We fit inspection instruments and soil sensors for farms, quarries and water works. We need a battery-powered tracked robot chassis to carry them, which we will build ourselves and sell complete.

1. Carry 65 kg on a flat top with at least 600 x 280 mm clear. We drill and seal each customer's own fixing holes.
2. At most 1,100 mm long, 780 mm wide (site gates) and 370 mm high. At most 125 kg without payload, for our van's ramp.
3. Laden, at least 65 mm clear under the belly. Single 20 mm stones at full speed must not use up the running gear's give. Climb a 100 mm kerb.
4. Laden: 5.5 km/h on the level, 25 degree banks, and turning on the spot on dry concrete.
5. 48 V supply, 1,570 W rated drive power in total, 2 hours' mixed patrol per charge. It charges from our plain 54.6 V chargers.
6. Outdoors in mud and rain, IP54.
7. A stop button that works without software: halted within 1 m going down a 25 degree bank, then held there with the power off.
8. Steered by our 2.4 GHz handsets (S.BUS receivers) or by the payload over CAN. The payload plugs into a four-pole M12 A socket with CAN and 24 V, 2 A.
9. Tracks are tightened and changed in the field with hand tools and the body shut.
10. 60 a year, at most €9,000 each in parts and labour. At most €15,000 in all for moulds, dies and patterns.
11. Our shop welds, mills, saws, turns and cuts and folds sheet. Firms nearby cast, forge, mould plastics and rubber, extrude, print, grind, wind springs, cut gears, assemble circuit boards and coat.

## Design

**What the bank and the concrete ask of the drive**

I set a mass budget of 105 kg. Adding up the groups gives nearer 112, so I size everything for 112 + 65 = 177 kg, or 1,736 N.

On a 25 degree bank the slope pulls with 1,736 x sin 25 = 734 N. Rolling resistance at 5 % adds 79 N, so each track pulls 406 N. The sprocket works at the track's cords, 84.5 mm from its axis, and needs 34.3 N m. Turning on the spot at a friction of 0.8, with the weight under road wheels that stand about 175 mm on average from their middle and the tracks 538 mm apart, takes about 450 N a track plus 43 N of rolling: 42 N m.

The allowed 1,570 W makes two 785 W servo motors, each 2.5 N m at 3,000 rpm and 7.5 N m peak. Through 15:1 at 92 % they give 34.5 N m rated and 103.5 N m peak, within the reducer's 130. The sprocket turns at 200 rpm, which is 1.77 m/s or 6.4 km/h. A slower ratio would give more margin on the bank, but the peak torque already covers soft patches and short turns.

The simplest layout is an inline gearmotor on each sprocket axis. Each motor is 175 mm long, and the hull has 338 mm between its backing plates, so two motors alone don't fit end to end. With an 80 mm reducer on each, the robot grows to about 870 mm, and the gate allows 780. So the reducers are right-angled and the motors lie forward along the hull. The battery, 300 x 200 x 150 mm, lies flat and low ahead of them. Above the motors a 6 mm aluminium tray carries the electronics and is their heat sink.

The reducer shouldn't carry the track's pull. Two band runs at about 1,000 N each and 103.5 / 0.0845 = 1,225 N of drive make 3,225 N, 45.5 mm outside the outer bearing. That is 147 N m, or 96 MPa in a 25 mm shaft of 42CrMo4. The shaft runs in two 6205 bearings in a turned aluminium housing bolted to the hull wall.

**Keeping the band taut over stones**

Road wheels bolted to a rigid frame are cheapest, but every stone would lift the deck. Torsion bars would be neat, but the arm pivots sit about 180 mm above the ground, and at two of the four the battery fills the hull from 99 to 249 mm. So each side has four trailing arms with a coil-over shock each, between two side plates outside the hull. The front wheel can rise 25 mm from its laden stance and the others 42 mm.

The middle springs are 80 N/mm. The end arms also hold the band's pull, so they get 150 and 220 N/mm. Each arm is a pair of 4 mm 7075-T6 plates. They step outward by 5.25 mm at the wheel, so the same axle and spacer serve there as at the return rollers. That alloy cracks over a tight punch, so it is bent across the grain at an inner radius of 35 mm, where the skin stretches 4 / 74 = 5.4 %.

All 18 axles are one part: 12 mm, C45, with a twin wheel near each edge of the track. The highest wheel load I can work out is the idler's, in reverse at peak torque. The band's tight run then has about 1,225 N and turns through 129 degrees there, which makes 2,210 N. So 1,105 N a wheel, 24.5 mm out from the fork, gives 161 MPa. A front wheel with its shock shut has less, 975 N, but 300 N sideways at the tread in a turn bring its axle to about 230 MPa. Wheels and rollers are turned from 6061, each on one sealed double-row bearing. In steel, the sixteen rollers alone would add 5.7 kg, nearly half of what is left below 125.

A plain screw tensioner would leave the cords to take up every change in the band's path. I put a spring behind the idler: 58 N/mm, squeezed by 28 mm, so 1,620 N. A jack screw's nut runs in a slot of the idler's fork and limits it to 3 mm back and 15 mm forward. The same screw draws the idler back 12 mm for a change of track.

The sprocket has nine teeth, because nine pitches of 59 mm make 531 mm, the cord circle's length. It is two aluminium discs back to back, so each half's teeth are milled from one open face and no pattern is needed.

**A shut box between two muddy tracks**

Sixty hulls a year don't repay a mould. An aluminium shell would save weight that the 125 kg limit doesn't ask for, at a higher price. The hull is 3 mm S235, laser-cut, folded, tabbed together, welded and powder coated. Four stainless posts carry each side's running gear. At 2 g, with the band's 2,000 N, an even share is about 660 N each. At 37.5 mm from the post's foot that is 62 MPa in 16 mm. At the wall it is 60 N m on each M10 joint; preload and uneven shares are still to be worked out. A 6 mm doubler backs the wall behind them. Their holes in the wall are 16.5 mm, because welding moves the wall and the side plates set the spacing.

Cover screws go into blind bosses, which also stop the foam gaskets at 2.7 of their 4 mm. A lip seal on the sprocket hub's chromed neck closes each drive, behind a 1 mm gap that flings mud off. O-rings seal the posts and housings.

**Power, stopping and wiring**

Rated draw is about 38 A from a 48 V, 30 Ah pack, through a 60 A fuse and a contactor to one two-channel driver. Going downhill with a full pack, the energy needs somewhere to go: at 55 V a 2.2 ohm resistor takes 1,375 W for up to a minute, and at full speed the 25 degree bank returns about 1,070. The stop button cuts the contactor's coil and both spring-applied brakes directly. Held, a brake gives 5 x 15 = 75 N m a track against the 31 the bank needs. Slipping, both give 1,420 N.

All wiring stays inside the hull and none crosses a moving joint. The motor cables rise through two slots in the tray to keyed plugs. There are no hoses.

**Building it and changing a track**

The hull is welded, tapped and coated. Each side's running gear is built on the bench with its inner wheels and hung on the wall by four M10 screws from inside. The bearing housing goes on next, and the gearmotor slides onto its shaft from within. The track goes on together with its sprocket, then the outer wheels. Resistor, tray, battery and covers follow.

In the field, a 7 mm ratchet spanner reaches the jack screw through the side plate. With the robot on blocks, the idler drawn back and the outer wheels, shaft screw and hub cap off, sprocket and track slide off together, and the hull stays shut.

**Against the list**

1. Top: met. 687 x 321 mm is clear between screw heads, against 600 x 280. Payload: not shown. The load must be spread by a frame, because the lid is 3 mm sheet over a 304 mm opening; the frame has to be sized and isn't in the model yet.
2. Size: met, at about 982 mm with the idler fully forward, 700 over the axle ends and about 326 high when empty, against 1,100, 780 and 370. Mass: met at about 112 kg, though 7 over my own budget.
3. Belly: met with the payload near mid-length, 75 mm; further out, to be tested. Stones: 25 mm of travel at the worst wheel; behaviour at speed to be tested. Kerb: to be tested. Peak pull is 2,450 N, so grip decides.
4. Speed: met, 6.4 km/h. Bank: met for short climbs, on the peak torque; 34.3 of the rated 34.5 N m is no real margin, so long ones are to be tested. If the motors overheat, 16:1 reducers must give 36.8 N m, at 6.0 km/h. Turning: met for short turns, as 42 N m is above the rated torque but well under the peak; long ones overload the motors, so a time limit in the driver must be worked out and tested.
5. Voltage and drive power: met. Charger: met for up to 8 A, as the charge lead has a 10 A fuse; the buyer must still say what theirs give. Two hours allow 648 W on average from 90 % of the pack; to be tested on a patrol.
6. IP54: to be tested, and it depends on how the payload holes are sealed.
7. Holding: met where friction exceeds tan 25 = 0.47; below that, locked tracks slide. Stopping works out at about 0.7 m where friction reaches 0.8 and the brakes bite within 0.05 s, without the rotors' inertia, and longer in mud; to be tested. At a friction of 0.5 the tracks grip with 787 N against the slope's 734, and the 53 N left need 6.5 m from full speed, with the 0.19 m/s gained before the brakes bite: a miss, and a danger to anyone below. Before release, a limiter that works without software must cap the speed down steep banks at about 0.5 m/s, which makes descents slower but stops in about 0.8 m there if the brakes bite within 0.05 s. A friction of 0.49 already takes that past 1 m, so laden stops on wet banks must set the slope limit for slippery ground, which the buyer hasn't agreed to yet. Still to be worked out are how it senses slope and speed without software, and how it slows a robot that comes over a crest at full speed, where simply dropping the brakes would start the same 6.5 m slide. The model doesn't have the speed limiter yet.
8. Payload socket: met for the plug. Its 2 A, the brakes' 1.2 and the coil's 0.25 stay within the converter's 5 A, but they run through the control board. Radio and CAN steering: the receiver is in place, but that board is a blank, whose circuit and software are still to be designed and tested.
9. Tightening and changing tracks: met, as the idler draws back 12 mm and the fasteners lie outside the hull.
10. Price and tooling: not costed; a track belt with these lugs may need a mould. Quotes must settle both before release. The folded steel hull, the shared axles and arm plates, and parts cut from stock serve both limits.
11. Making: met. The shop cuts, folds, welds, turns and mills; springs, grinding, keyways, coating and boards go to firms nearby.

Weak spots that stay open: a laden drop of about 50 mm probably shuts the front shocks, so their springs' life needs a test, and the loads on arms and axles off a 100 mm kerb must be worked out. The outer drive bearings last about 2,200 hours at full speed on the bank, so they are wearing parts. Friction in the idler's slide may leave a few millimetres of slack when reversing at the limit of grip; if lugs then jump teeth, the fork's 3 mm of recoil must be cut.

design.py (build123d, millimetres) builds the pieces and their assembly, and ends with product, the parts list, where each made piece names the folder of its shop programs. Part 1 of 3:

FILE: design.py
"""Tracked robot chassis, 65 kg payload. The nose points to -x; the left track lies at -y."""
import math
from collections import defaultdict

from build123d import *


def polar(radius, angle, centre=(0, 0)):
    return (centre[0] + radius * math.cos(math.radians(angle)), centre[1] + radius * math.sin(math.radians(angle)))


PITCH = {3: 0.5, 4: 0.7, 5: 0.8, 6: 1, 8: 1.25, 10: 1.5}  # ISO coarse threads
CLEAR = {3: 3.4, 4: 4.5, 5: 5.5, 6: 6.6, 8: 9, 10: 11}  # ISO 273 clearance holes
LEAD_IN, CENTRE_HOLE = 0.5, 3
STEEL, SHAFT_STEEL, FREE_STEEL, TOUGH_STEEL = "mild steel S235", "steel C45", "free-cutting steel 11SMnPb30", "alloy steel 42CrMo4"
STAINLESS, SHEET_ALLOY, ALLOY, HARD_ALLOY, FOAM = "stainless steel 303", "aluminium 5052-H32", "aluminium 6061-T6", "aluminium 7075-T6", "foam"
SPRING_STEEL, ACETAL = "spring steel", "acetal (POM)"

# Track: 150 wide, 36 pitches of 59
TRACK_Y, TRACK_W, TRACK_PITCHES = 269, 150, 36
BAND_T, CORD_DEPTH = 6, 2.5  # the aramid cords lie this far under the inner face
CLEAT_H, CLEAT_PHASE = 14.5, 41  # the first cleat stands this far behind the idler's crown
CLEAT_BAR = ((10, 114), (6, 112))  # along and across, at the root and at the tip
CLEAT_GUSSET = ((6, TRACK_W - 2), (3, 118))
CLEAT_BLOCK = ((32, 44), (27, 32))
LUG_LAG = 14
# Root (in the band), knee and tip of a lug: height, length, and from where to where it stands beside the middle of the track.
# The rows run between the twin wheels, their tips inside the side plates, and the crowned flanks let the teeth enter
LUG = ((-0.3, 34, (21, 39)), (10, 26, (22, 35.5)), (22, 8, (23, 31)))

# Wheels
ROAD_D, IDLER_D, ROLLER_D = 98, 125, 74
WHEEL_W, WHEEL_IN = 29, 41  # width, and the inner face from the middle of the track
WHEEL_HUB_R, WHEEL_EYE, WHEEL_LIP = 17, 23, 2
SPOKES, WINDOW_R = 5, 2.2
ROAD_WEB = dict(rim=3, spoke=3.5, branch=3, fork=33, spread=18, hub_flat=13)
IDLER_WEB = dict(rim=4, spoke=6.5, branch=5.5, fork=44, spread=20, hub_flat=14)
ROLLER_RIM, ROLLER_DISH = 4.5, 8
WHEEL_BEARING = (12, 28, 12)  # 3001-2RS
WHEEL_CLIP = dict(t=1.2, lug=4.8, b=2.9, hole=2, groove=29.4, gap=5.4)  # DIN 472 28 x 1.2
WHEEL_SEAT_D, WHEEL_GROOVE_W = 27.98, 1.3  # N7; a lip and a circlip locate the bearing
BEARING_Z = WHEEL_W - WHEEL_LIP - WHEEL_BEARING[2]
AXLE_D, AXLE_HALF, AXLE_M, AXLE_THREAD = 11.97, 81, 10, 14.5  # g6 once it is plated
AXLE_SEAT = AXLE_HALF - AXLE_THREAD
AXLE_SOCKET, AXLE_SOCKET_L, AXLE_PILOT, AXLE_PILOT_L, AXLE_CENTRE_D = 5, 6, 5.1, 8, 6.2  # a hexagon key holds the axle against its lock nuts
AXLE_HOLE, AXLE_SPACER_D, COLLAR_D, COLLAR_BORE = 12.2, 18, 16.5, 12.1

# Stations, as (x, z)
IDLER = (-403, 225)
RETURN_ROLLERS = ((-172, 257), (102, 257), (288, 250))
SPROCKET = (376, 137)
FRONT_PIVOT, FRONT_ARM_L, FRONT_ARM_DROP = (-364, 173), 135, 50
PIVOT_X, PIVOT_Z, PIVOT_PITCH, ARM_L, ARM_DROP = -245, 180, 175, 179, 30
PIVOTS = [(PIVOT_X + k * PIVOT_PITCH, PIVOT_Z) for k in range(3)]
POSTS = [*PIVOTS, (246, 203)]
SHOCK_TOPS = [(-255, 234), *((x + 122, z + 60) for x, z in PIVOTS)]
FRONT_WHEEL = polar(FRONT_ARM_L, -FRONT_ARM_DROP, FRONT_PIVOT)
ARM_DROOP = math.degrees(math.asin((PIVOT_Z - FRONT_WHEEL[1]) / ARM_L)) - ARM_DROP  # down to the band

# Side plates, across from the middle of the track
PLATE_T, PLATE_OUT = 4, 37.5
PLATE_IN = PLATE_OUT - PLATE_T
PLATE_TOP, PLATE_NOSE, PLATE_LOBE_R, PLATE_CORNER = 260, -408, 10.5, 2  # the lugs pass the lobes with 4.5
PLATE_LOWER_EDGE = [(PLATE_NOSE, 204), (-377, 153), (-355, 153), (-336, 182), (-294, 194), (-267, 161), (-237, 159), (-204, 201), (-120, 197), (-92, 160), (-61, 159),
                    (-35, 193), (60, 189), (83, 160), (113, 159), (133, 184), (190, 181), (209, 159), (266, 189), (298, 240)]
PLATE_WINDOWS = [[(-236, 237), (-195, 237), (-168, 217), (-224, 219)], [(-91, 238), (-41, 238), (-20, 218), (-80, 221)],
                 [(18, 228), (57, 201), (0, 204)], [(116, 236), (180, 236), (212, 207), (209, 202), (136, 204)]]
SLIDE_H, SLIDE_END, SLIDE_WINDOW = 26, -305, [(-275, 224), (-278, 240), (-318, 240)]

# Arms, along (u) and across (v) from the pivot
ARM_OUT, ARM_BEND_R, JOGGLE_L = 32.25, 35, 21  # the hard 7075 is bent over a wide radius punch, across its grain
ARM_IN, JOGGLE = ARM_OUT - PLATE_T, PLATE_OUT - ARM_OUT
WINDOW_END = 0.55  # share of the joggle at which a window ends, clear of the second bend
ARM_R, ARM_TIP_R, ARM_JOGGLE_U = 24, 15, 128
ARM_SHOCK, ARM_SPARE_HOLES = (49, 0), (64, 86)
ARM_WINDOWS = [[(21, -8), (39, -7), (39, 7), (21, 8)], [(95, -5), (157, -2), (157, 2), (95, 5)]]
FRONT_ARM_R, FRONT_JOGGLE_U, FRONT_SHOCK, GUIDE_UV = 19, 95, (54, 3), (42, -21)
FRONT_ARM_WINDOWS = [[(21, -3), (44, -1), (44, 12), (21, 12)], [(66, -14), (114, -3), (114, 3), (70, 2)]]
BUSH = dict(bore=16, od=18, oversize=0.04, length=12, flange=24, wall=1)
SLEEVE_D = 26
POST_D, POST_FOOT_D, POST_SPIGOT, POST_M, POST_TAP, CAP_M, CAP_TAP = 15.96, 24, 2.5, 10, 22, 6, 14
POST_FLANGE_D, POST_FLANGE_T, POST_O_RING, POST_HOLE = 32, 18, (20, 3), 16.5  # the side plates space the posts; the hull's holes leave room for its weld shrinkage
PIVOT_SPIGOT_D, SHOCK_SPIGOT_D, SPIGOT_L, SPIGOT_PLAY = 12, 11, PLATE_T - 0.5, 0.04  # they end short of the plate's face, so that cap or screw clamps it
CAP_D, CAP_FACE_D, CAP_T, CAP_STUD = 27, 22, 2, 11
CAP_PIN_D, CAP_PIN_CIRCLE = 3, 16  # two holes for a pin spanner

# Shocks
SHOCK_PIN_D, SHOCK_SHOULDER_D, SPACER_BORE, SHOCK_M, SHOCK_TAP = 15.96, 20, 16.1, 8, 18
EYE_D, EYE_BORE, EYE_W, EYE_PLAY = 24, 16.05, 14, 0.15
SHOCK_OPEN, SHOCK_SHUT, SHOCK_BODY_D, SHOCK_BODY_L, SHOCK_ROD_D, PISTON_T = 128, 110, 19, 80, 8, 5
SEAT_D, SEAT_T, SEAT_TOP, SEAT_FOOT = 33, 4, 26, 17
END_SPRING_D, SPRING_PILOT_L, SPRING_PILOT_PLAY = 40, 8, 1.5  # the end arms' springs and their seats are wider; a pilot on each seat centres the spring
# Rates in N/mm. The end arms bear the band's pull as well as their wheels, and the last one keeps the sprocket off the ground
SHOCK_SPRINGS = {"Front shock": dict(d=END_SPRING_D, wire=7.5, coils=8.1, rate=150, free=93.5),
                 "Shock": dict(d=32, wire=5.3, coils=7.1, rate=80, free=86),
                 "Rear shock": dict(d=END_SPRING_D, wire=8, coils=7.6, rate=220, free=87)}
ARM_SHOCKS = ("Front shock", "Shock", "Shock", "Rear shock")

# Tensioner, from the idler's axle. A spring presses the idler's fork into the band. The jack screw's nut stands in a slot of the fork, and ends its travel both ways.
RECOIL, TAKE_UP, DRAW_BACK = 3, 15, 12  # the fork's travel back and forward, and how far the nut draws it back for a change of track
IDLER_SPRING = dict(outer=45, wire=6.5, active_coils=5.5, free_length=98)  # 58 N/mm: 1620 N as it stands, 750 at the end of the take-up
FORK_NOSE, FORK_SEAT, FORK_L, FORK_H, FORK_CHEEK, FORK_PLAY, FORK_R = 13, 10, 76, 24, 10, 0.1, 4.5
FORK_WAIST = 20  # the cheeks stand above and below it, as rails on the liners
PRONG_W, PRONG_NECK, PRONG_FLARE, PRONG_SLOT = 24, 16, (19, 26), 16  # it stands inside the spring
BARREL_D, BARREL_X = 15.8, 35  # the jack screw's nut
GUIDE_X, GUIDE_H, GUIDE_WEB, GUIDE_POCKET_D, GUIDE_BORE = (12, 88), 58, 8, 47, 14.2
GUIDE_NOTCH = FORK_SEAT + DRAW_BACK + FORK_R
GUIDE_SCREWS = [(x, z) for x in (20, 80) for z in (-22, 22)]
GUIDE_M, GUIDE_TAP = 5, 11
DRAIN_X, DRAIN_D = 70, 12  # water and grit leave the spring's pocket here
LINER_T, LINER_HOOK, LINER_PLAY = 3, 3.5, 0.2
JACK_M, JACK_THREAD, JACK_COLLAR_D, JACK_COLLAR_T, JACK_JOURNAL_D = 10, 52, 22, 4, 14
JACK_DISC, JACK_DISC_SQUEEZE = dict(outer=28, bore=14.2, t=0.8, height=1.8), 0.4  # DIN 2093 C: 550 N, whose friction holds the screw with 1.2 N m
JACK_JOURNAL_L = GUIDE_WEB + JACK_DISC["height"] - JACK_DISC_SQUEEZE
JACK_WASHER_T, JACK_NUT_T, JACK_TAIL = 2, 5, 18  # the nut is tightened once, on the bench, against the journal's shoulder
JACK_HEX, JACK_HEX_L = 7, 5  # a ratchet ring spanner turns it through the side plate's window

# Sprocket: two discs back to back, each with nine round teeth that bear on one row of the track's lugs
SPROCKET_D, DISC_T, TEETH, TOOTH_CIRCLE = 164, 10, 9, 142
TOOTH_D, TOOTH_TOP, TOOTH_M, TOOTH_TAP = 17, 35, 5, 15
TOOTH_POCKET_D, TOOTH_POCKET_Z = 12, 16.5  # the screws' heads lie sunk in the teeth
TOOTH_LEAD = 3  # a tooth stands this far from midway between two lugs, along the cords
SPROCKET_RING, SPROCKET_RING_DEPTH = (94, 110), 4
HUB_D, HUB_SPIGOT_D, HUB_BOLTS, HUB_CIRCLE, HUB_M, HUB_CAP_T, HUB_CAP_SPIGOT = 66, 40, 6, 51, 5, 15, 3
HUB_NECK_D, HUB_NECK_L, HUB_BODY_L, HUB_SPIGOT_L = 35, 13, 15, 16.5

# Final drive, outward from the hull's side
DRIVE_BEARING, INNER_BEARING_Z, OUTER_BEARING_Z = (25, 52, 15), -10, 38  # 6205-2RS C3
DRIVE_CLIP = dict(t=2, lug=6.7, b=4.7, hole=2.5, groove=55, gap=7.6)  # DIN 472 52 x 2
HOUSING_BORE, DRIVE_GROOVE_W, SEAL_W = 52, 2.15, 7  # H7: circlips locate the outer bearing, and the inner one floats
HOUSING_D, HOUSING_L, HOUSING_FLANGE_D, HOUSING_FLANGE_T, HOUSING_SPIGOT_D, HOUSING_SPIGOT_L = 68, 65, 114, 10.5, 70, 12
HOUSING_BOLTS, HOUSING_CIRCLE, HOUSING_M = 8, 92, 6
HOUSING_HOLES = [polar(HOUSING_CIRCLE / 2, 360 / HOUSING_BOLTS * k) for k in range(HOUSING_BOLTS)]
HULL_BOLTS, REDUCER_BOLTS = HOUSING_HOLES[::2], HOUSING_HOLES[1::2]  # four hold the housing to the hull, and four the reducer to both
BONDED_SEAL = dict(bore=6.7, web=8.25, od=11, t=1, lip=0.15)  # M6
O_RING, O_GROOVE_W, O_GROOVE_DEPTH = (102, 3), 4, 2.3  # it lies outside the bolts
SHAFT_D, SHAFT_SLIP, SHAFT_TIGHT, SHAFT_COLLAR_D, SHAFT_ENDS, SHAFT_M, SHAFT_TAP = 25, -0.02, 0.01, 31, (-80, 97), 8, 20
KEY_W, KEY_H, KEY_DEPTH, HUB_KEY_DEPTH = 8, 7, 4, 3.3  # DIN 6885
SHAFT_KEYS = ((-54, 40), (77, 32))  # middle and length
RATIO, MOTOR_NM, MOTOR_PEAK_NM, MOTOR_RPM, GEAR_EFFICIENCY = 15, 2.5, 7.5, 3000, 0.92
REDUCER_CUBE, REDUCER_DEPTH, REDUCER_AXIS, REDUCER_REACH = 100, 113, 65, 126
MOTOR_SQUARE, MOTOR_L, MOTOR_PILOT, MOTOR_CIRCLE, MOTOR_SHAFT, MOTOR_FLANGE_T = 80, 175, 70, 90, (19, 35), 10  # 80 frame
MOTOR_GLANDS, GLAND_H = (70, 105, 137), 12  # power, brake and encoder, back from the flange

# Hull: the outer line of the welded shell, as (x, z)
HULL_Y, HULL_T, HULL_BEND_R = 178, 3, 3
HULL_IN = HULL_Y - HULL_T
FLOOR_Z, RIM_Z, TAIL_X, TAIL_CHAMFER = 75, 315, 437, 25
CREASE, NOSE_UP, NOSE_DOWN, RIM_END_X, TAIL_SLOPE = (-437, 267), 37, 52, 300, 36
CHIN = polar((CREASE[1] - FLOOR_Z) / math.sin(math.radians(NOSE_DOWN)), -NOSE_DOWN, CREASE)
RIM_FRONT = polar((RIM_Z - CREASE[1]) / math.sin(math.radians(NOSE_UP)), NOSE_UP, CREASE)
RIM_END = (RIM_END_X, RIM_Z)
TAIL_SLOPE_L = (TAIL_X - RIM_END_X) / math.cos(math.radians(TAIL_SLOPE))
TAIL_TOP = polar(TAIL_SLOPE_L, -TAIL_SLOPE, RIM_END)
TAIL_LOW = [(TAIL_X, FLOOR_Z + TAIL_CHAMFER), (TAIL_X - TAIL_CHAMFER, FLOOR_Z)]
NOSE_SEAM, TAIL_SEAM = 32, 18  # where floor and top frame are butted
TOP_LINE = [polar(NOSE_SEAM, -NOSE_DOWN, CREASE), CREASE, RIM_FRONT, RIM_END, polar(TAIL_SLOPE_L - TAIL_SEAM, -TAIL_SLOPE, RIM_END)]
FLOOR_LINE = [TOP_LINE[-1], TAIL_TOP, *TAIL_LOW, CHIN, TOP_LINE[0]]
TAB_X, TAB_Z, TAB_L, TAB_PLAY = (-120, 200), 115, 30, 0.1  # tabs locate floor, top frame and cross frames in the sides; welded over and ground flush
OPENING_Y, OPENING_R = 152, 12
DECK_OPENING, NOSE_OPENING, TAIL_OPENING = (-340, 277), (52, 205), (32, 122)
GASKET_W, GASKET_T, GASKET_SQUEEZED = 12, 4, 2.7  # soft closed-cell EPDM, 20 kPa at a quarter
BOSS_D, BOSS_FLANGE_D, BOSS_HOLE, BOSS_L, BOSS_END, BOSS_TAP = 11, 14, 11.3, 15.2, 2.5, 9.7
PANEL_T, PANEL_M, COVER_HOLE, SCREW_Y = 2, 6, 7.2, 166
DECK_T, DECK_Y, DECK_END_X = 3, 179, 304
DECK_SCREWS = [(-353 + k * 309, y) for k in range(3) for y in (-SCREW_Y, SCREW_Y)]
PROW = [(-383, -DECK_Y), (-408, -88), (-425, 0), (-408, 88), (-383, DECK_Y)]
BROW_GAP = 1
NOSE_TOP_L, NOSE_LOW_L, TAIL_PANEL = 72, 236, (6, 148)
NOSE_TOP_SCREWS = [(s, y) for s in (16, 56) for y in (-SCREW_Y, SCREW_Y)]
NOSE_LOW_SCREWS = [*((s, y) for s in (16, 118, 220) for y in (-SCREW_Y, SCREW_Y)), (220, -SCREW_Y / 3), (220, SCREW_Y / 3)]
TAIL_SCREWS = [(s, y) for s in (16, 138) for y in (-SCREW_Y, 0, SCREW_Y)]  # from the deck's edge
STOP_AT, POWER_AT, PAYLOAD_AT, AERIAL_AT = (86, 124), (50, -112), (60, -55), (56, 78)  # on the rear panel, under the deck's level and inside the tracks' outline
CHARGE_AT, VENT_AT = (-42, 128), (-110, 197)  # in the stern, as (y, z)
STOP_H, BEZEL_H, CONTACTS = 32, 9, (10, 38, 47)  # a contact block's width, length and depth
BUTTON_HOLE, SOCKET_HOLE, AERIAL_HOLE, VENT_HOLE = 22.5, 16.4, 6.7, 12.4  # before the powder coat
WALL_SEAL_T, WALL_SEAL_SQUEEZED = 1, 0.8
SOCKET_M, SOCKET_FLANGE, SOCKET_FACE, SOCKET_FLOOR, SOCKET_CAP_TOP = 12, 20, 4, -5, 11  # M12 x 1, IEC 61076-2

# Inside the hull
DOUBLER_T, DOUBLER_X, DOUBLER_Z, DOUBLER_PEAK = 6, (-290, 310), (156, 204), 240
DRIVE_Y = HULL_IN - DOUBLER_T  # the reducers sit on the doublers
FRAME_X, FRAME_W, FRAME_SILL = (-200, -10), 42, 15
BATTERY, BATTERY_X, PAD_T = (300, 200, 150), -131, 4
CRADLE_Y, CRADLE_LIP, CRADLE_PLAY = 130, 30, 1
CRADLE_Z = FLOOR_Z + HULL_T + FRAME_SILL
BATTERY_Z = CRADLE_Z + HULL_T + PAD_T - 1  # the straps press the pad by 1
STRAP_W, STRAP_X, STRAP_SCREW_Y = 30, (-100, 70), 117
LUG_X, LUG_W, TRAY_SCREW_Y, TRAY_M = (60, 350), 30, 141, 6
TRAY_X, TRAY_Y, TRAY_T, TRAY_WINDOW = (34, 366), 149, 6, (162, DRIVE_Y - REDUCER_AXIS, 134, 30)
TIE_HOLES = [(x, way * (TRAY_Y - 16)) for x in (150, 245) for way in (-1, 1)]
TRAY_Z = DOUBLER_Z[1] + DOUBLER_T + TRAY_T
UNIT_M, UNIT_FOOT = 4, 4
DRIVER, FUSE, CONTACTOR, PRECHARGE, CONVERTER, RECEIVER = (170, 128, 44), (30, 84, 24), (44, 70, 58), (28, 60, 15), (58, 74, 26), (30, 56, 14)
CHARGE_FUSE, CHARGE_DIODE = (18, 64, 20), (25, 42, 14)
UNITS = {"Motor driver": ((175, 0), DRIVER), "Fuse block": ((73, -80), FUSE), "Contactor": ((58, 10), CONTACTOR), "Precharge resistor": ((58, 90), PRECHARGE),
         "Converter": ((325, -92), CONVERTER), "Receiver": ((280, 105), RECEIVER), "Charge fuse": ((45, -80), CHARGE_FUSE), "Charge diode": ((250, -98), CHARGE_DIODE)}
RESISTOR, RESISTOR_X, RESISTOR_BODY_L, RESISTOR_FOOT, RESISTOR_PLUG_X = (215, 60, 30), 168, 180, 3, 215  # on the floor between the motors, which is its heat sink
STUD_M, STUD_L, STUD_FLANGE, STUDS = 5, 12, 6.5, [(-100, 0), (100, 0)]
BOARD, BOARD_R, BOARD_AT, BOARD_HOLES, BOARD_HOLE_D, BOARD_M, STANDOFF_L = (70, 100, 1.6), 3, (325, 0), (60, 90), 3.2, 3, 10
BOARD_PLUGS = {"supply": (-13, -41), "stop": (27, -28), "contactor": (-27, -26), "driver": (-27, 24), "receiver": (-13, 42), "payload": (27, 22.75)}

UP = (Align.CENTER, Align.CENTER, Align.MIN)
CUT = Mode.SUBTRACT


# ---------------------------------------------------------------- features

def rod(d, z0, z1, mode=Mode.ADD):
    with Locations((0, 0, min(z0, z1))):
        Cylinder(d / 2, abs(z1 - z0), align=UP, mode=mode)


def taper(d0, z0, d1, z1, mode=Mode.ADD):
    (z0, d0), (z1, d1) = sorted([(z0, d0), (z1, d1)])
    with Locations((0, 0, z0)):
        Cone(d0 / 2, d1 / 2, z1 - z0, align=UP, mode=mode)


def block(x, y, z, mode=Mode.ADD):
    with Locations((sum(x) / 2, sum(y) / 2, sum(z) / 2)):
        Box(abs(x[1] - x[0]), abs(y[1] - y[0]), abs(z[1] - z[0]), mode=mode)


def rims(part, *at):
    """The circular edges about z that have these (diameter, z)."""
    return [e for e in part.edges().filter_by(GeomType.CIRCLE) for d, z in at if abs(2 * e.radius - d) < 1e-3 and (e.arc_center - Vector(0, 0, z)).length < 1e-3]


def tap_core(m):
    return round(m - PITCH[m] + 0.01, 1)


def relief(m):
    """Diameter and width of the groove in which a thread ends."""
    return m - 1.5 * PITCH[m], 1.7 * PITCH[m]


def tap_drill_depth(m, depth):
    return depth + 3 * PITCH[m]


def tapped(m, depth, z=0, way=-1):
    """A blind thread from the face at z, with its pilot hole and the drill's point."""
    core, floor = tap_core(m), z + way * tap_drill_depth(m, depth)
    rod(m, z, z + way * depth, CUT)
    rod(core, z, floor, CUT)
    taper(core, floor, 0, floor + way * 0.18 * core, CUT)


def stud(m, z0, z1):
    """A thread that stands on a shoulder at z0, with its relief and its chamfer."""
    way, p, (neck, width) = math.copysign(1, z1 - z0), PITCH[m], relief(m)
    rod(neck, z0, z0 + way * width)
    rod(m, z0 + way * width, z1 - way * 0.7 * p)
    taper(m, z1 - way * 0.7 * p, m - 1.4 * p, z1)


def o_groove(ring):
    return sum(ring) - O_GROOVE_W, sum(ring) + O_GROOVE_W


def face_groove(ring):
    with BuildSketch(mode=Mode.PRIVATE) as groove:
        Circle(o_groove(ring)[1] / 2)
        Circle(o_groove(ring)[0] / 2, mode=CUT)
    extrude(groove.sketch, amount=O_GROOVE_DEPTH, mode=CUT)


def centre_hole(z, d=CENTRE_HOLE):
    taper(d, z, 0, z - math.copysign(d / 2, z) / math.tan(math.radians(30)), CUT)


def hexagon(flats, z0, z1, mode=Mode.ADD):
    with BuildSketch(Plane.XY.offset(z0), mode=Mode.PRIVATE) as plan:
        RegularPolygon(flats / 2, 6, major_radius=False)
    extrude(plan.sketch, amount=z1 - z0, mode=mode)


def outline(points, radius=0):
    with BuildSketch(mode=Mode.PRIVATE) as shape:
        with BuildLine():
            Polyline(*(points if winding(points) > 0 else points[::-1]), close=True)
        make_face()
        if radius:
            fillet(shape.vertices(), radius)
    return shape.sketch


def winding(points):
    return sum(a[0] * b[1] - a[1] * b[0] for a, b in zip(points, [*points[1:], points[0]]))


def tangent_angles(circles):
    """For circles (x, y, r) wrapped clockwise: the direction of the outward normal of the straight that leaves each."""
    return [math.degrees(math.atan2(b[1] - a[1], b[0] - a[0]) + math.acos((a[2] - b[2]) / math.dist(a[:2], b[:2]))) for a, b in zip(circles, [*circles[1:], circles[0]])]


def wrapped(circles, more=0):
    """The face inside a band that is wrapped clockwise round the circles."""
    angles = tangent_angles(circles)
    with BuildSketch(mode=Mode.PRIVATE) as face:
        with BuildLine():
            for k, (x, y, r) in enumerate(circles):
                sweep_angle, following = (angles[k - 1] - angles[k]) % 360, circles[(k + 1) % len(circles)]
                ThreePointArc(*(polar(r + more, angles[k] + share * sweep_angle, (x, y)) for share in (0, 0.5, 1)))
                Line(polar(r + more, angles[k], (x, y)), polar(following[2] + more, angles[k], following))
        make_face()
    return face.sketch


def turns(line):
    """The angle at each corner of a line, positive to the left."""
    headings = [math.degrees(math.atan2(b[1] - a[1], b[0] - a[0])) for a, b in zip(line, line[1:])]
    return headings, [(b - a + 180) % 360 - 180 for a, b in zip(headings, headings[1:])]


def beside(line, gap):
    """The line that runs this far to the left."""
    headings, angles = turns(line)
    corners = [polar(gap / math.cos(math.radians(a / 2)), h + 90 + a / 2, p) for p, h, a in zip(line[1:], headings, angles)]
    return [polar(gap, headings[0] + 90, line[0]), *corners, polar(gap, headings[-1] + 90, line[-1])]


def bent(line, t, r):
    """The section of a sheet that lies to the right of the line, bent to the inner radius r."""
    headings, angles = turns(line)
    with BuildSketch(mode=Mode.PRIVATE) as section:
        with BuildLine():
            for skin, outer in ((line, -1), (beside(line, -t), 1)):
                at = skin[0]
                for corner, heading, angle in zip(skin[1:], headings, angles):
                    radius = r + t * (angle * outer > 0)
                    back = radius * math.tan(math.radians(abs(angle) / 2))
                    start, end = polar(-back, heading, corner), polar(back, heading + angle, corner)
                    Line(at, start)
                    RadiusArc(start, end, -math.copysign(radius, angle))
                    at = end
                Line(at, skin[-1])
            Line(line[0], beside(line, -t)[0])
            Line(line[-1], beside(line, -t)[-1])
        make_face()
    return section.sketch


def slope(point, angle, outward):
    """A face of the hull: x runs from the point at this angle, z outward (1: to the left of x)."""
    along, normal = polar(1, angle), polar(1, angle + 90 * outward)
    return Plane((point[0], 0, point[1]), (along[0], 0, along[1]), (normal[0], 0, normal[1]))


NOSE_TOP, NOSE_LOW, TAIL = slope(CREASE, NOSE_UP, 1), slope(CREASE, -NOSE_DOWN, -1), slope(RIM_END, -TAIL_SLOPE, 1)
RIM, STERN = Plane.XY.offset(RIM_Z), Plane.YZ.offset(TAIL_X)


def holes(plane, places, d, reach=8):
    with Locations(plane):
        with Locations(*places):
            Cylinder(d / 2, 2 * reach, mode=CUT)


def opening(plane, span, half=OPENING_Y, radius=OPENING_R):
    with BuildSketch(plane, mode=Mode.PRIVATE) as window:
        with Locations((sum(span) / 2, 0)):
            RectangleRounded(span[1] - span[0], 2 * half, radius)
    extrude(window.sketch, amount=8, both=True, mode=CUT)


# ---------------------------------------------------------------- hull

def tabs(z):
    for x in TAB_X:
        for way in (-1, 1):
            block((x - TAB_L / 2, x + TAB_L / 2), (way * HULL_IN, way * HULL_Y), (z, z + HULL_T))


def make_hull_side():
    with BuildPart() as side:
        with BuildSketch():
            add(outline([CREASE, RIM_FRONT, RIM_END, TAIL_TOP, *TAIL_LOW, CHIN], HULL_BEND_R + HULL_T))
            with Locations(*((x, z) for x in TAB_X for z in (FLOOR_Z, RIM_Z))):
                Rectangle(TAB_L + 2 * TAB_PLAY, 2 * HULL_T, mode=CUT)
            with Locations(*((x + HULL_T / 2, TAB_Z) for x in FRAME_X)):
                Rectangle(HULL_T + 2 * TAB_PLAY, TAB_L + 2 * TAB_PLAY, mode=CUT)
            with Locations(*POSTS):
                Circle(POST_HOLE / 2, mode=CUT)
            with Locations(SPROCKET):
                Circle(HOUSING_SPIGOT_D / 2 + 0.15, mode=CUT)
                with Locations(*HOUSING_HOLES):
                    Circle(CLEAR[HOUSING_M] / 2, mode=CUT)
        extrude(amount=HULL_T)
    return side.part


def make_hull_floor():
    with BuildPart() as floor:
        extrude(Plane.XZ * bent(FLOOR_LINE, HULL_T, HULL_BEND_R), amount=HULL_IN, both=True)
        tabs(FLOOR_Z)
        opening(NOSE_LOW, NOSE_OPENING)
        holes(NOSE_LOW, [p for p in NOSE_LOW_SCREWS if p[0] > NOSE_SEAM], BOSS_HOLE)
        for at, d in ((CHARGE_AT, SOCKET_HOLE), (VENT_AT, VENT_HOLE)):
            holes(STERN, [at], d, HULL_T + 0.5)
    return floor.part


def make_top_frame():
    with BuildPart() as frame:
        extrude(Plane.XZ * bent(TOP_LINE, HULL_T, HULL_BEND_R), amount=HULL_IN, both=True)
        tabs(RIM_Z - HULL_T)
        opening(RIM, DECK_OPENING)
        opening(TAIL, TAIL_OPENING)
        holes(RIM, DECK_SCREWS, BOSS_HOLE)
        holes(NOSE_TOP, NOSE_TOP_SCREWS, BOSS_HOLE)
        holes(NOSE_LOW, [p for p in NOSE_LOW_SCREWS if p[0] < NOSE_SEAM], BOSS_HOLE)
        holes(TAIL, TAIL_SCREWS, BOSS_HOLE)
    return frame.part


def make_screw_boss():
    """A blind weld nut. A cover is clamped on its flange, and so squeezes its gasket by a set amount."""
    with BuildPart() as boss:
        rod(BOSS_FLANGE_D, -GASKET_SQUEEZED, 0)
        rod(BOSS_D, -BOSS_L, 0)
        chamfer(rims(boss, (BOSS_FLANGE_D, 0)), LEAD_IN)
        chamfer(rims(boss, (BOSS_D, -BOSS_L)), BOSS_END)
        tapped(PANEL_M, BOSS_TAP)
    return boss.part


def make_doubler():
    """It backs the posts and the final drive. Bolted to the side through the reducer's holes, it is stitched on along its upper and front edges."""
    (x0, x1), (z0, z1), x = DOUBLER_X, DOUBLER_Z, POSTS[-1][0]
    tail = beside([(TAIL_X, z1), *TAIL_LOW, (x1, FLOOR_Z)], -HULL_T - 1)
    with BuildPart() as doubler:
        with BuildSketch():
            add(outline([(x0, z0), (x0, z1), (x - 60, z1), (x - 32, DOUBLER_PEAK), (x + 32, DOUBLER_PEAK), (x + 60, z1), *tail, (x1 - 25, z0)], 3))
            with Locations(*POSTS):
                Circle(CLEAR[POST_M] / 2 + 0.25, mode=CUT)
            with Locations(SPROCKET):
                Circle(HOUSING_SPIGOT_D / 2 + 0.75, mode=CUT)
                with Locations(*HULL_BOLTS):
                    Circle(HOUSING_M / 2, mode=CUT)
                with Locations(*REDUCER_BOLTS):
                    Circle(CLEAR[HOUSING_M] / 2, mode=CUT)
        extrude(amount=DOUBLER_T)
    return doubler.part


def make_cross_frame():
    low, top, notch = FLOOR_Z + HULL_T, RIM_Z - HULL_T, HULL_IN - DOUBLER_T - 0.5
    tab = [(HULL_IN, TAB_Z - TAB_L / 2), (HULL_Y, TAB_Z - TAB_L / 2), (HULL_Y, TAB_Z + TAB_L / 2), (HULL_IN, TAB_Z + TAB_L / 2)]
    half = [(HULL_IN, low), *tab, (HULL_IN, DOUBLER_Z[0] - 4), (notch, DOUBLER_Z[0] - 4), (notch, DOUBLER_Z[1] + 4), (HULL_IN, DOUBLER_Z[1] + 4), (HULL_IN, top),
            (OPENING_Y + 3, top), (TRAY_Y + 3, TRAY_Z), (HULL_IN - FRAME_W, DOUBLER_Z[1] - 14), (HULL_IN - FRAME_W, CRADLE_Z)]
    with BuildPart() as frame:
        extrude(outline([*half, *((-y, z) for y, z in half[::-1])]), amount=HULL_T)
    return frame.part


CRADLE_HALF = BATTERY[0] / 2 + CRADLE_PLAY + HULL_T + HULL_BEND_R
CRADLE_LINE = [(CRADLE_HALF, CRADLE_LIP), (CRADLE_HALF, 0), (-CRADLE_HALF, 0), (-CRADLE_HALF, CRADLE_LIP)]
STRAP_SCREWS = [(x, y) for x in STRAP_X for y in (-STRAP_SCREW_Y, STRAP_SCREW_Y)]


def make_battery_cradle():
    with BuildPart() as cradle:
        extrude(Plane.XZ * bent(CRADLE_LINE, HULL_T, HULL_BEND_R), amount=CRADLE_Y, both=True)
        opening(Plane.XY, (-40, 100), 70)
        holes(Plane.XY, STRAP_SCREWS, BOSS_HOLE)
    return cradle.part


def make_battery_pad():
    with BuildPart() as pad:
        with BuildSketch():
            RectangleRounded(BATTERY[0] - 4, BATTERY[1] - 4, 8)
        extrude(amount=PAD_T)
    return pad.part


STRAP_Z = CRADLE_Z + HULL_T + GASKET_SQUEEZED  # the feet stand on bosses
STRAP_HALF, STRAP_H = BATTERY[1] / 2 + 2 * PANEL_T + 0.5, BATTERY_Z + BATTERY[2] - STRAP_Z + PANEL_T
STRAP_LINE = [(-CRADLE_Y, PANEL_T), (-STRAP_HALF, PANEL_T), (-STRAP_HALF, STRAP_H), (STRAP_HALF, STRAP_H), (STRAP_HALF, PANEL_T), (CRADLE_Y, PANEL_T)]


def make_battery_strap():
    with BuildPart() as strap:
        extrude(Plane.XZ * bent(STRAP_LINE, PANEL_T, PANEL_T), amount=STRAP_W / 2, both=True)
        holes(Plane.XY, [(-STRAP_SCREW_Y, 0), (STRAP_SCREW_Y, 0)], COVER_HOLE)
    return strap.part


def make_tray_lug():
    with BuildPart() as lug:
        with BuildSketch() as plan:
            with Locations((0, (HULL_IN - TRAY_SCREW_Y - 10) / 2)):
                Rectangle(LUG_W, HULL_IN - TRAY_SCREW_Y + 10)
            fillet(plan.vertices().group_by(Axis.Y)[0], 6)
            Circle(TRAY_M / 2, mode=CUT)
        extrude(amount=DOUBLER_T)
    return lug.part


def grid(centre, dx, dy):
    return [(centre[0] + i * dx / 2, centre[1] + j * dy / 2) for i in ((-1, 1) if dx else (0,)) for j in (-1, 1)]


def unit_holes(size, centre=(0, 0)):
    """A unit's screws: at the corners of a large foot, at the two ends of a small one."""
    return grid(centre, size[0] - 12 if size[0] > 100 else 0, size[1] - 12)


TRAY_SCREWS = [(x, y) for x in LUG_X for y in (-TRAY_SCREW_Y, TRAY_SCREW_Y)]
UNIT_SCREWS = [p for at, size in UNITS.values() for p in unit_holes(size, at)]
BOARD_SCREWS = grid(BOARD_AT, *BOARD_HOLES)


def make_electronics_tray():
    x, y, length, width = TRAY_WINDOW
    with BuildPart() as tray:
        with BuildSketch():
            with Locations((sum(TRAY_X) / 2, 0)):
                RectangleRounded(TRAY_X[1] - TRAY_X[0], 2 * TRAY_Y, 10)
            with Locations((x, -y), (x, y)):
                SlotOverall(length, width, mode=CUT)  # the motors' cables rise here
        extrude(amount=TRAY_T)
        for places, d in ((TRAY_SCREWS + TIE_HOLES, CLEAR[TRAY_M]), (UNIT_SCREWS, UNIT_M), (BOARD_SCREWS, BOARD_M)):
            holes(Plane.XY, places, d)
    return tray.part


NOSE_LINE = [polar(NOSE_LOW_L, -NOSE_DOWN, CREASE), CREASE, polar(NOSE_TOP_L, NOSE_UP, CREASE)]
NOSE_PANEL_LINE = beside(NOSE_LINE, GASKET_SQUEEZED + PANEL_T)


def make_nose_panel():
    with BuildPart() as panel:
        extrude(Plane.XZ * bent(NOSE_PANEL_LINE, PANEL_T, PANEL_T), amount=HULL_Y, both=True)
        holes(NOSE_TOP, NOSE_TOP_SCREWS, COVER_HOLE)
        holes(NOSE_LOW, NOSE_LOW_SCREWS, COVER_HOLE)
    return panel.part


def gasket(window, screws):
    """A foam frame round an opening, notched for the bosses"""
    with BuildPart() as frame:
        with BuildSketch():
            with Locations((sum(window) / 2, 0)):
                RectangleRounded(window[1] - window[0] + 2 * GASKET_W, 2 * (OPENING_Y + GASKET_W), OPENING_R + GASKET_W)
        extrude(amount=GASKET_T)
        opening(Plane.XY, window)
        holes(Plane.XY, screws, BOSS_FLANGE_D + 1)
    return frame.part


def make_nose_gasket():
    return gasket(NOSE_OPENING, NOSE_LOW_SCREWS)


def make_deck_gasket():
    return gasket(DECK_OPENING, DECK_SCREWS)


def make_rear_gasket():
    return gasket(TAIL_OPENING, TAIL_SCREWS)


def make_rear_panel():
    with BuildPart() as panel:
        with BuildSketch():
            with Locations((sum(TAIL_PANEL) / 2, 0)):
                RectangleRounded(TAIL_PANEL[1] - TAIL_PANEL[0], 2 * HULL_Y, 3)
        extrude(amount=PANEL_T)
        for places, d in ((TAIL_SCREWS, COVER_HOLE), ([STOP_AT, POWER_AT], BUTTON_HOLE), ([PAYLOAD_AT], SOCKET_HOLE), ([AERIAL_AT], AERIAL_HOLE)):
            holes(Plane.XY, places, d)
    return panel.part


def make_deck_lid():
    with BuildPart() as lid:
        extrude(outline([*PROW, (DECK_END_X, DECK_Y), (DECK_END_X, -DECK_Y)], 2), amount=DECK_T)
        holes(Plane.XY, DECK_SCREWS, COVER_HOLE)
    return lid.part


DECK_Z = RIM_Z + GASKET_SQUEEZED


def make_brow():
    """The skirt under the deck's prow; its lower edge follows the nose panel."""
    def foot(x):
        return NOSE_PANEL_LINE[1][1] + (x + PANEL_T - NOSE_PANEL_LINE[1][0]) * math.tan(math.radians(NOSE_UP)) + BROW_GAP - DECK_Z

    longer = [polar(-5, turns(PROW)[0][0], PROW[0]), *PROW[1:-1], polar(5, turns(PROW)[0][-1], PROW[-1])]
    with BuildPart() as brow:
        extrude(bent(PROW, PANEL_T, PANEL_T), amount=50, dir=(0, 0, -1))
        ribs = [Face(Wire.make_polygon([(*a, foot(p[0])), (*b, foot(p[0])), (*b, -60), (*a, -60)])) for p, a, b in zip(longer, beside(longer, 2), beside(longer, -4))]
        loft(ribs, ruled=True, mode=CUT)
    return brow.part


def make_control_board():
    with BuildPart() as board:
        with BuildSketch():
            RectangleRounded(*BOARD[:2], BOARD_R)
            with GridLocations(*BOARD_HOLES, 2, 2):
                Circle(BOARD_HOLE_D / 2, mode=CUT)
        extrude(amount=BOARD[2])
    return board.part


# ---------------------------------------------------------------- suspension

def side_plate(post_hole):
    low, high, (rear_x, rear_z) = IDLER[1] - SLIDE_H / 2, IDLER[1] + SLIDE_H / 2, RETURN_ROLLERS[-1]
    slot = [(PLATE_NOSE, high), (SLIDE_WINDOW[-1][0] - 6, high), *SLIDE_WINDOW[::-1], (SLIDE_END, low), (PLATE_NOSE, low)]
    with BuildPart() as plate:
        with BuildSketch():
            add(outline([*PLATE_LOWER_EDGE, (rear_x + 10.5, rear_z + 3), (rear_x, PLATE_TOP), (PLATE_NOSE + 13, PLATE_TOP), (PLATE_NOSE, high + 8), *slot], PLATE_CORNER))
            with Locations(*RETURN_ROLLERS):
                Circle(PLATE_LOBE_R)
                Circle(AXLE_HOLE / 2, mode=CUT)
            for window in PLATE_WINDOWS:
                add(outline(window, 1), mode=CUT)
        extrude(amount=PLATE_T)
        holes(Plane.XY, POSTS, post_hole)
        holes(Plane.XY, [FRONT_PIVOT], PIVOT_SPIGOT_D)
        holes(Plane.XY, SHOCK_TOPS, SHOCK_SPIGOT_D)
        holes(Plane.XY, [(IDLER[0] + x, IDLER[1] + z) for x, z in GUIDE_SCREWS], CLEAR[GUIDE_M])
    return plate.part


def make_inner_side_plate():
    return side_plate(BUSH["bore"])


def make_outer_side_plate():
    return side_plate(PIVOT_SPIGOT_D)


def joggle_line(start, length):
    """The outer face of an arm: it steps out to the side plate's level before the wheel."""
    return [(-30, 0), (start, 0), (start + JOGGLE_L, JOGGLE), (length + 20, JOGGLE)]


def arm(circles, start, length, windows, shock, axles, spare=(), hand=1):
    with BuildPart() as plate:
        extrude(Plane.XZ * bent(joggle_line(start, length), PLATE_T, ARM_BEND_R), amount=40, both=True)
        extrude(wrapped(circles), amount=10, both=True, mode=Mode.INTERSECT)
        slant = Plane((start + WINDOW_END * JOGGLE_L, 0, WINDOW_END * JOGGLE), z_dir=(JOGGLE_L, 0, JOGGLE))
        for window in windows:
            add(extrude(outline(window, 1), amount=10, both=True, mode=Mode.PRIVATE).split(slant, Keep.BOTTOM), mode=CUT)
        holes(Plane.XY, [(0, 0)], BUSH["od"])
        holes(Plane.XY, [shock], SHOCK_SPIGOT_D)
        holes(Plane.XY, axles, AXLE_HOLE)
        for u in spare:
            holes(Plane.XY, [(u, 0)], CLEAR[SHOCK_M])
        if hand < 0:
            mirror(about=Plane.XZ, mode=Mode.REPLACE)
    return plate.part


def make_long_arm():
    return arm([(0, 0, ARM_R), (ARM_L, 0, ARM_TIP_R)], ARM_JOGGLE_U, ARM_L, ARM_WINDOWS, ARM_SHOCK, [(ARM_L, 0)], ARM_SPARE_HOLES)


def front_arm(hand):
    circles = [(0, 0, FRONT_ARM_R), (FRONT_ARM_L, 0, ARM_TIP_R + 1), (*GUIDE_UV, PLATE_LOBE_R)]
    return arm(circles, FRONT_JOGGLE_U, FRONT_ARM_L, FRONT_ARM_WINDOWS, FRONT_SHOCK, [(FRONT_ARM_L, 0), GUIDE_UV], hand=hand)


def make_left_front_arm():
    return front_arm(1)


def make_right_front_arm():
    return front_arm(-1)


def tube(d, bore, length, edge=0.3):
    with BuildPart() as sleeve:
        rod(d, 0, length)
        rod(bore, 0, length, CUT)
        chamfer(sleeve.edges().filter_by(GeomType.CIRCLE), edge)
    return sleeve.part


def make_pivot_sleeve():
    return tube(SLEEVE_D, BUSH["od"], 2 * ARM_IN, LEAD_IN)


POST_FOOT = TRACK_Y - PLATE_OUT - HULL_Y
POST_SHOULDER = POST_FOOT + PLATE_OUT + PLATE_IN
POST_L, PIN_HALF = POST_SHOULDER + SPIGOT_L, PLATE_IN + SPIGOT_L


def spigot(part, d, shoulder, way):
    """It locates a pin in a plate's reamed hole."""
    rod(d - SPIGOT_PLAY, shoulder, shoulder + way * SPIGOT_L)
    chamfer(rims(part, (d - SPIGOT_PLAY, shoulder + way * SPIGOT_L)), 0.3)


def make_post():
    with BuildPart() as post:
        rod(POST_D, -POST_SPIGOT, POST_SHOULDER)
        rod(POST_FOOT_D, 0, POST_FOOT)
        rod(POST_FLANGE_D, 0, POST_FLANGE_T)
        chamfer(rims(post, (POST_D, -POST_SPIGOT), (POST_D, POST_SHOULDER), (POST_FLANGE_D, 0), (POST_FLANGE_D, POST_FLANGE_T), (POST_FOOT_D, POST_FOOT)), LEAD_IN)
        spigot(post, PIVOT_SPIGOT_D, POST_SHOULDER, 1)
        face_groove(POST_O_RING)
        tapped(POST_M, POST_TAP, -POST_SPIGOT, 1)
        tapped(CAP_M, CAP_TAP, POST_L)
    return post.part


def make_front_pivot_pin():
    with BuildPart() as pin:
        rod(POST_D, -PLATE_IN, PLATE_IN)
        chamfer(pin.edges().filter_by(GeomType.CIRCLE), LEAD_IN)
        for way in (-1, 1):
            spigot(pin, PIVOT_SPIGOT_D, way * PLATE_IN, way)
            tapped(CAP_M, CAP_TAP, way * PIN_HALF, -way)
    return pin.part


def cap_head():
    rod(CAP_D, 0, CAP_T / 2)
    taper(CAP_D, CAP_T / 2, CAP_FACE_D, CAP_T)


def make_blind_cap():
    with BuildPart() as cap:
        cap_head()
        stud(CAP_M, 0, -CAP_STUD)
        with PolarLocations(CAP_PIN_CIRCLE / 2, 2):
            rod(CAP_PIN_D, 0, CAP_T, CUT)
    return cap.part


def make_screw_cap():
    """It spans the plate's hole, which is wider than the head of its screw. The screw is tightened to 8 N m."""
    with BuildPart() as cap:
        cap_head()
        rod(CLEAR[CAP_M], 0, CAP_T, CUT)
    return cap.part


EYE_ROOM = EYE_W / 2 + EYE_PLAY

def shock_pin(half):
    with BuildPart() as pin:
        rod(SHOCK_PIN_D, -half, half)
        rod(SHOCK_SHOULDER_D, -half, -EYE_ROOM)
        chamfer(rims(pin, (SHOCK_PIN_D, half), (SHOCK_SHOULDER_D, -half), (SHOCK_SHOULDER_D, -EYE_ROOM)), 0.3)
        for way in (-1, 1):
            spigot(pin, SHOCK_SPIGOT_D, way * half, way)
            tapped(SHOCK_M, SHOCK_TAP, way * (half + SPIGOT_L), -way)
    return pin.part


def make_upper_shock_pin():
    return shock_pin(PLATE_IN)


def make_lower_shock_pin():
    return shock_pin(ARM_IN)


def make_upper_shock_spacer():
    return tube(SHOCK_SHOULDER_D, SPACER_BORE, PLATE_IN - EYE_ROOM)


def make_lower_shock_spacer():
    return tube(SHOCK_SHOULDER_D, SPACER_BORE, ARM_IN - EYE_ROOM)


def make_axle():
    """Unscrewed from its inner nut, it draws outward and frees the inner wheel."""
    with BuildPart() as axle:
        rod(AXLE_D, -AXLE_SEAT, AXLE_SEAT)
        chamfer(axle.edges().filter_by(GeomType.CIRCLE), LEAD_IN)
        for way in (-1, 1):
            end, floor = way * AXLE_HALF, way * (AXLE_HALF - AXLE_PILOT_L)
            stud(AXLE_M, way * AXLE_SEAT, end)
            rod(AXLE_PILOT, end, floor, CUT)
            taper(AXLE_PILOT, floor, 0, floor - way * 0.18 * AXLE_PILOT, CUT)
            centre_hole(end, AXLE_CENTRE_D)
            hexagon(AXLE_SOCKET, end, end - way * AXLE_SOCKET_L, CUT)
    return axle.part


def make_axle_spacer():
    return tube(AXLE_SPACER_D, COLLAR_BORE, 2 * PLATE_IN)


def make_guide_spacer():
    return tube(AXLE_SPACER_D, COLLAR_BORE, 2 * ARM_IN)


def make_axle_collar():
    return tube(COLLAR_D, COLLAR_BORE, WHEEL_IN + BEARING_Z - PLATE_OUT)


def make_guide_collar():
    return tube(COLLAR_D, COLLAR_BORE, WHEEL_IN + BEARING_Z - ARM_OUT)


def wheel_blank(wheel, d):
    """The tread, and a seat that holds the bearing between the lip and a circlip."""
    rod(d, 0, WHEEL_W)
    rod(WHEEL_EYE, 0, WHEEL_W, CUT)
    rod(WHEEL_SEAT_D, 0, WHEEL_W - WHEEL_LIP, CUT)
    chamfer(rims(wheel, (d, 0), (d, WHEEL_W), (WHEEL_SEAT_D, 0)), LEAD_IN)
    rod(WHEEL_CLIP["groove"], BEARING_Z - WHEEL_GROOVE_W, BEARING_Z, CUT)


def honeycomb(d, rim, spoke, branch, fork, spread, hub_flat):
    """One six-sided window, about x, and the three-sided one in the fork of the spoke beside it."""
    half, inner = 180 / SPOKES, d / 2 - rim
    knee, tip = polar(fork, half), polar(d / 2 - 1, half - spread)
    lean = turns([knee, tip])[0][0]
    reach = polar(d, lean, knee)
    leg = [polar(spoke / 2, half - 90, polar(r, half)) for r in (0, fork)]
    edge = [polar(branch / 2, lean - 90, p) for p in (knee, reach)]
    elbow = Axis((*leg[0], 0), (*polar(1, half), 0)).intersect(Axis((*edge[0], 0), (*polar(1, lean), 0)))
    end = polar(0.25 * d, lean, (elbow.X, elbow.Y))
    side = [(WHEEL_HUB_R, hub_flat / 2), (elbow.X, elbow.Y), end]
    apex = polar(fork + branch / 2 / math.sin(math.radians(half - lean)), half)
    faces = []
    for points in ([*side, *((x, -y) for x, y in side[::-1])], [apex, polar(0.4 * d, lean, apex), polar(0.7 * d, half), polar(0.4 * d, 2 * half - lean, apex)]):
        with BuildSketch(mode=Mode.PRIVATE) as window:
            add(outline(points))
            with Locations(Rotation(0, 0, 180)):
                Circle(inner, mode=Mode.INTERSECT)
            fillet(window.vertices(), WINDOW_R)
        faces.append(window.sketch)
    return faces


def spoked_wheel(d, web):
    with BuildPart() as wheel:
        wheel_blank(wheel, d)
        windows = honeycomb(d, **web)
        with BuildSketch():
            with PolarLocations(0, SPOKES):
                add(windows)
        extrude(amount=WHEEL_W, mode=CUT)
    return wheel.part


def make_road_wheel():
    return spoked_wheel(ROAD_D, ROAD_WEB)


def make_idler_wheel():
    return spoked_wheel(IDLER_D, IDLER_WEB)


def make_roller():
    with BuildPart() as roller:
        wheel_blank(roller, ROLLER_D)
        with BuildSketch(Plane.XY, Plane.XY.offset(WHEEL_W - ROLLER_DISH)):
            Circle(ROLLER_D / 2 - ROLLER_RIM)
            Circle(WHEEL_HUB_R, mode=CUT)
        extrude(amount=ROLLER_DISH, mode=CUT)
    return roller.part


FORK_IN = PLATE_OUT - FORK_CHEEK
LINER_Z = FORK_H / 2 + LINER_PLAY
GUIDE_GROOVE, GUIDE_CORE = (-LINER_Z - LINER_T, LINER_Z + LINER_T), FORK_IN - FORK_PLAY
GUIDE_MOUTH = (-FORK_WAIST / 2 - 0.3, FORK_WAIST / 2 + 0.3)
JACK_X, JACK_TIP, JACK_END = GUIDE_X[1] - GUIDE_WEB, -JACK_COLLAR_T - JACK_THREAD, JACK_TAIL + JACK_HEX_L
PRONG_L, PRONG_FLOOR = JACK_X - JACK_COLLAR_T - DRAW_BACK, JACK_X + JACK_TIP - DRAW_BACK  # drawn back, its end meets the screw's collar
IDLER_SPRING_L = JACK_X - FORK_SEAT


def fork_plan():
    half = [(-FORK_NOSE, PLATE_OUT), (FORK_L, PLATE_OUT), (FORK_L, FORK_IN), (FORK_SEAT, FORK_IN), (FORK_SEAT, PRONG_NECK / 2),
            (PRONG_FLARE[0], PRONG_NECK / 2), (PRONG_FLARE[1], PRONG_W / 2), (PRONG_L, PRONG_W / 2)]
    with BuildSketch(mode=Mode.PRIVATE) as plan:
        add(outline([*half, *((x, -y) for x, y in half[::-1])]))
        fillet(plan.vertices().filter_by_position(Axis.X, FORK_SEAT - 1, PRONG_FLARE[0] + 1), FORK_R)
    return plan.sketch


def prong_slot():
    with BuildSketch(mode=Mode.PRIVATE) as slot:
        with Locations((BARREL_X + (TAKE_UP - RECOIL) / 2, 0)):
            SlotOverall(RECOIL + BARREL_D + TAKE_UP, PRONG_SLOT)
    return slot.sketch


def make_idler_fork():
    """Two cheeks slide in the guide; the spring stands on the bridge between them, round the prong."""
    with BuildPart() as fork:
        with BuildSketch():
            add(fork_plan())
            add(prong_slot(), mode=CUT)
        extrude(amount=FORK_H / 2, both=True)
        for way in (-1, 1):
            block((-FORK_NOSE, FORK_L), (-FORK_IN, FORK_IN), (way * FORK_WAIST / 2, way * FORK_H / 2), CUT)
        holes(Plane.XZ, [(0, 0)], WHEEL_BEARING[0], PLATE_OUT)
        with Locations(Plane.YZ):
            rod(CLEAR[JACK_M], PRONG_FLOOR, PRONG_L, CUT)
            taper(CLEAR[JACK_M], PRONG_FLOOR, 0, PRONG_FLOOR - 0.18 * CLEAR[JACK_M], CUT)
    return fork.part


def make_tension_guide():
    with BuildPart() as guide:
        block(GUIDE_X, (-PLATE_IN, PLATE_IN), (-GUIDE_H / 2, GUIDE_H / 2))
        block((0, GUIDE_NOTCH), (-PLATE_IN, PLATE_IN), GUIDE_MOUTH, CUT)
        for way in (-1, 1):
            block(GUIDE_X, (way * GUIDE_CORE, way * PLATE_IN), GUIDE_GROOVE, CUT)  # the fork's cheek slides here, between two liners
            with Locations(Plane.XZ):
                with Locations(*GUIDE_SCREWS):
                    tapped(GUIDE_M, GUIDE_TAP, way * PLATE_IN, -way)
        with Locations(Plane.YZ):
            rod(GUIDE_BORE, 0, GUIDE_X[1], CUT)
            rod(GUIDE_POCKET_D, 0, JACK_X, CUT)  # the spring and the jack screw's collar bear on its floor
        with Locations((DRAIN_X, 0)):
            rod(DRAIN_D, 0, -GUIDE_H / 2, CUT)
    return guide.part


def make_guide_liner():
    """A wear strip. Its ends hook round the guide, and the side plate keeps it in its groove."""
    front, rear, inside = GUIDE_X[0] - LINER_PLAY, GUIDE_X[1] + LINER_PLAY, GUIDE_CORE - LINER_HOOK
    with BuildPart() as liner:
        block((front - LINER_HOOK, rear + LINER_HOOK), (inside, PLATE_IN - LINER_PLAY), (0, LINER_T))
        block((front, rear), (inside, GUIDE_CORE), (0, LINER_T), CUT)
    return liner.part


def make_idler_spring():
    """It works at 270 to 640 MPa; drawn right back it has 830 of the 940 that EN 13906-1 allows at rest."""
    return make_ring(IDLER_SPRING["outer"] - 2 * IDLER_SPRING["wire"], IDLER_SPRING["outer"], IDLER_SPRING_L)


def barrel_blank():
    with BuildPart(mode=Mode.PRIVATE) as blank:
        rod(BARREL_D, -FORK_WAIST / 2, FORK_WAIST / 2)
        chamfer(blank.edges().filter_by(GeomType.CIRCLE), LEAD_IN)
    return blank.part


def make_barrel_nut():
    with BuildPart() as nut:
        add(barrel_blank())
        holes(Plane.YZ, [(0, 0)], JACK_M, BARREL_D)
    return nut.part


def jack_blank():
    with BuildPart(mode=Mode.PRIVATE) as blank:
        rod(JACK_COLLAR_D, -JACK_COLLAR_T, 0)
        rod(JACK_JOURNAL_D, 0, JACK_JOURNAL_L)
        chamfer(rims(blank, (JACK_COLLAR_D, -JACK_COLLAR_T), (JACK_COLLAR_D, 0), (JACK_JOURNAL_D, JACK_JOURNAL_L)), LEAD_IN)
        stud(JACK_M, -JACK_COLLAR_T, JACK_TIP)
        stud(JACK_M, JACK_JOURNAL_L, JACK_TAIL)
        rod(JACK_M - 1.4 * PITCH[JACK_M], JACK_TAIL, JACK_END)  # the nut passes over it
        centre_hole(JACK_TIP)
    return blank.part


def make_jack_screw():
    """It turns on the spot, and sets the barrel nut. A disc spring on its journal presses its collar on the guide's web."""
    with BuildPart() as screw:
        add(jack_blank())
        with BuildSketch(Plane.XY.offset(JACK_TAIL)):
            Circle(JACK_M)
            RegularPolygon(JACK_HEX / 2, 6, major_radius=False, mode=CUT)
        extrude(amount=JACK_HEX_L, mode=CUT)
    return screw.part


# ---------------------------------------------------------------- final drive

def sprocket_disc(disc):
    rod(SPROCKET_D, 0, DISC_T)
    rod(HUB_SPIGOT_D, 0, DISC_T, CUT)
    chamfer(disc.edges().filter_by(GeomType.CIRCLE), LEAD_IN)
    with BuildSketch(Plane.XY.offset(DISC_T), mode=Mode.PRIVATE) as groove:
        Circle(SPROCKET_RING[1] / 2)
        Circle(SPROCKET_RING[0] / 2, mode=CUT)
    extrude(groove.sketch, amount=-SPROCKET_RING_DEPTH, mode=CUT)
    with PolarLocations(TOOTH_CIRCLE / 2, TEETH):
        rod(TOOTH_D, DISC_T, TOOTH_TOP)
    with PolarLocations(HUB_CIRCLE / 2, HUB_BOLTS):
        rod(CLEAR[HUB_M], 0, DISC_T, CUT)


def make_outer_sprocket():
    with BuildPart() as disc:
        sprocket_disc(disc)
        with PolarLocations(TOOTH_CIRCLE / 2, TEETH):
            rod(CLEAR[TOOTH_M], 0, TOOTH_TOP, CUT)
            rod(TOOTH_POCKET_D, TOOTH_POCKET_Z, TOOTH_TOP, CUT)
    return disc.part


def make_inner_sprocket():
    with BuildPart() as disc:
        sprocket_disc(disc)
        with PolarLocations(TOOTH_CIRCLE / 2, TEETH):
            tapped(TOOTH_M, TOOTH_TAP, 0, 1)
    return disc.part


HUB_Z = OUTER_BEARING_Z + DRIVE_BEARING[2]
HUB_FACE = HUB_NECK_L + HUB_BODY_L
HUB_L = HUB_FACE + HUB_SPIGOT_L


def make_sprocket_hub():
    with BuildPart() as hub:
        rod(HUB_NECK_D, 0, HUB_NECK_L)  # ground and hard chromed: the lip seal runs here
        rod(HUB_D, HUB_NECK_L, HUB_FACE)  # it runs 1 from the housing's end, and flings the mud off
        rod(HUB_SPIGOT_D - 0.04, HUB_FACE, HUB_L)
        rod(SHAFT_D, 0, HUB_L, CUT)
        chamfer(rims(hub, (HUB_NECK_D, 0)), 1.5)
        chamfer(rims(hub, (HUB_D, HUB_NECK_L), (HUB_D, HUB_FACE), (HUB_SPIGOT_D - 0.04, HUB_L), (SHAFT_D, 0), (SHAFT_D, HUB_L)), LEAD_IN)
        block((0, SHAFT_D / 2 + HUB_KEY_DEPTH), (-KEY_W / 2, KEY_W / 2), (0, HUB_L), CUT)
        with PolarLocations(HUB_CIRCLE / 2, HUB_BOLTS):
            rod(HUB_M, HUB_NECK_L, HUB_FACE, CUT)
    return hub.part
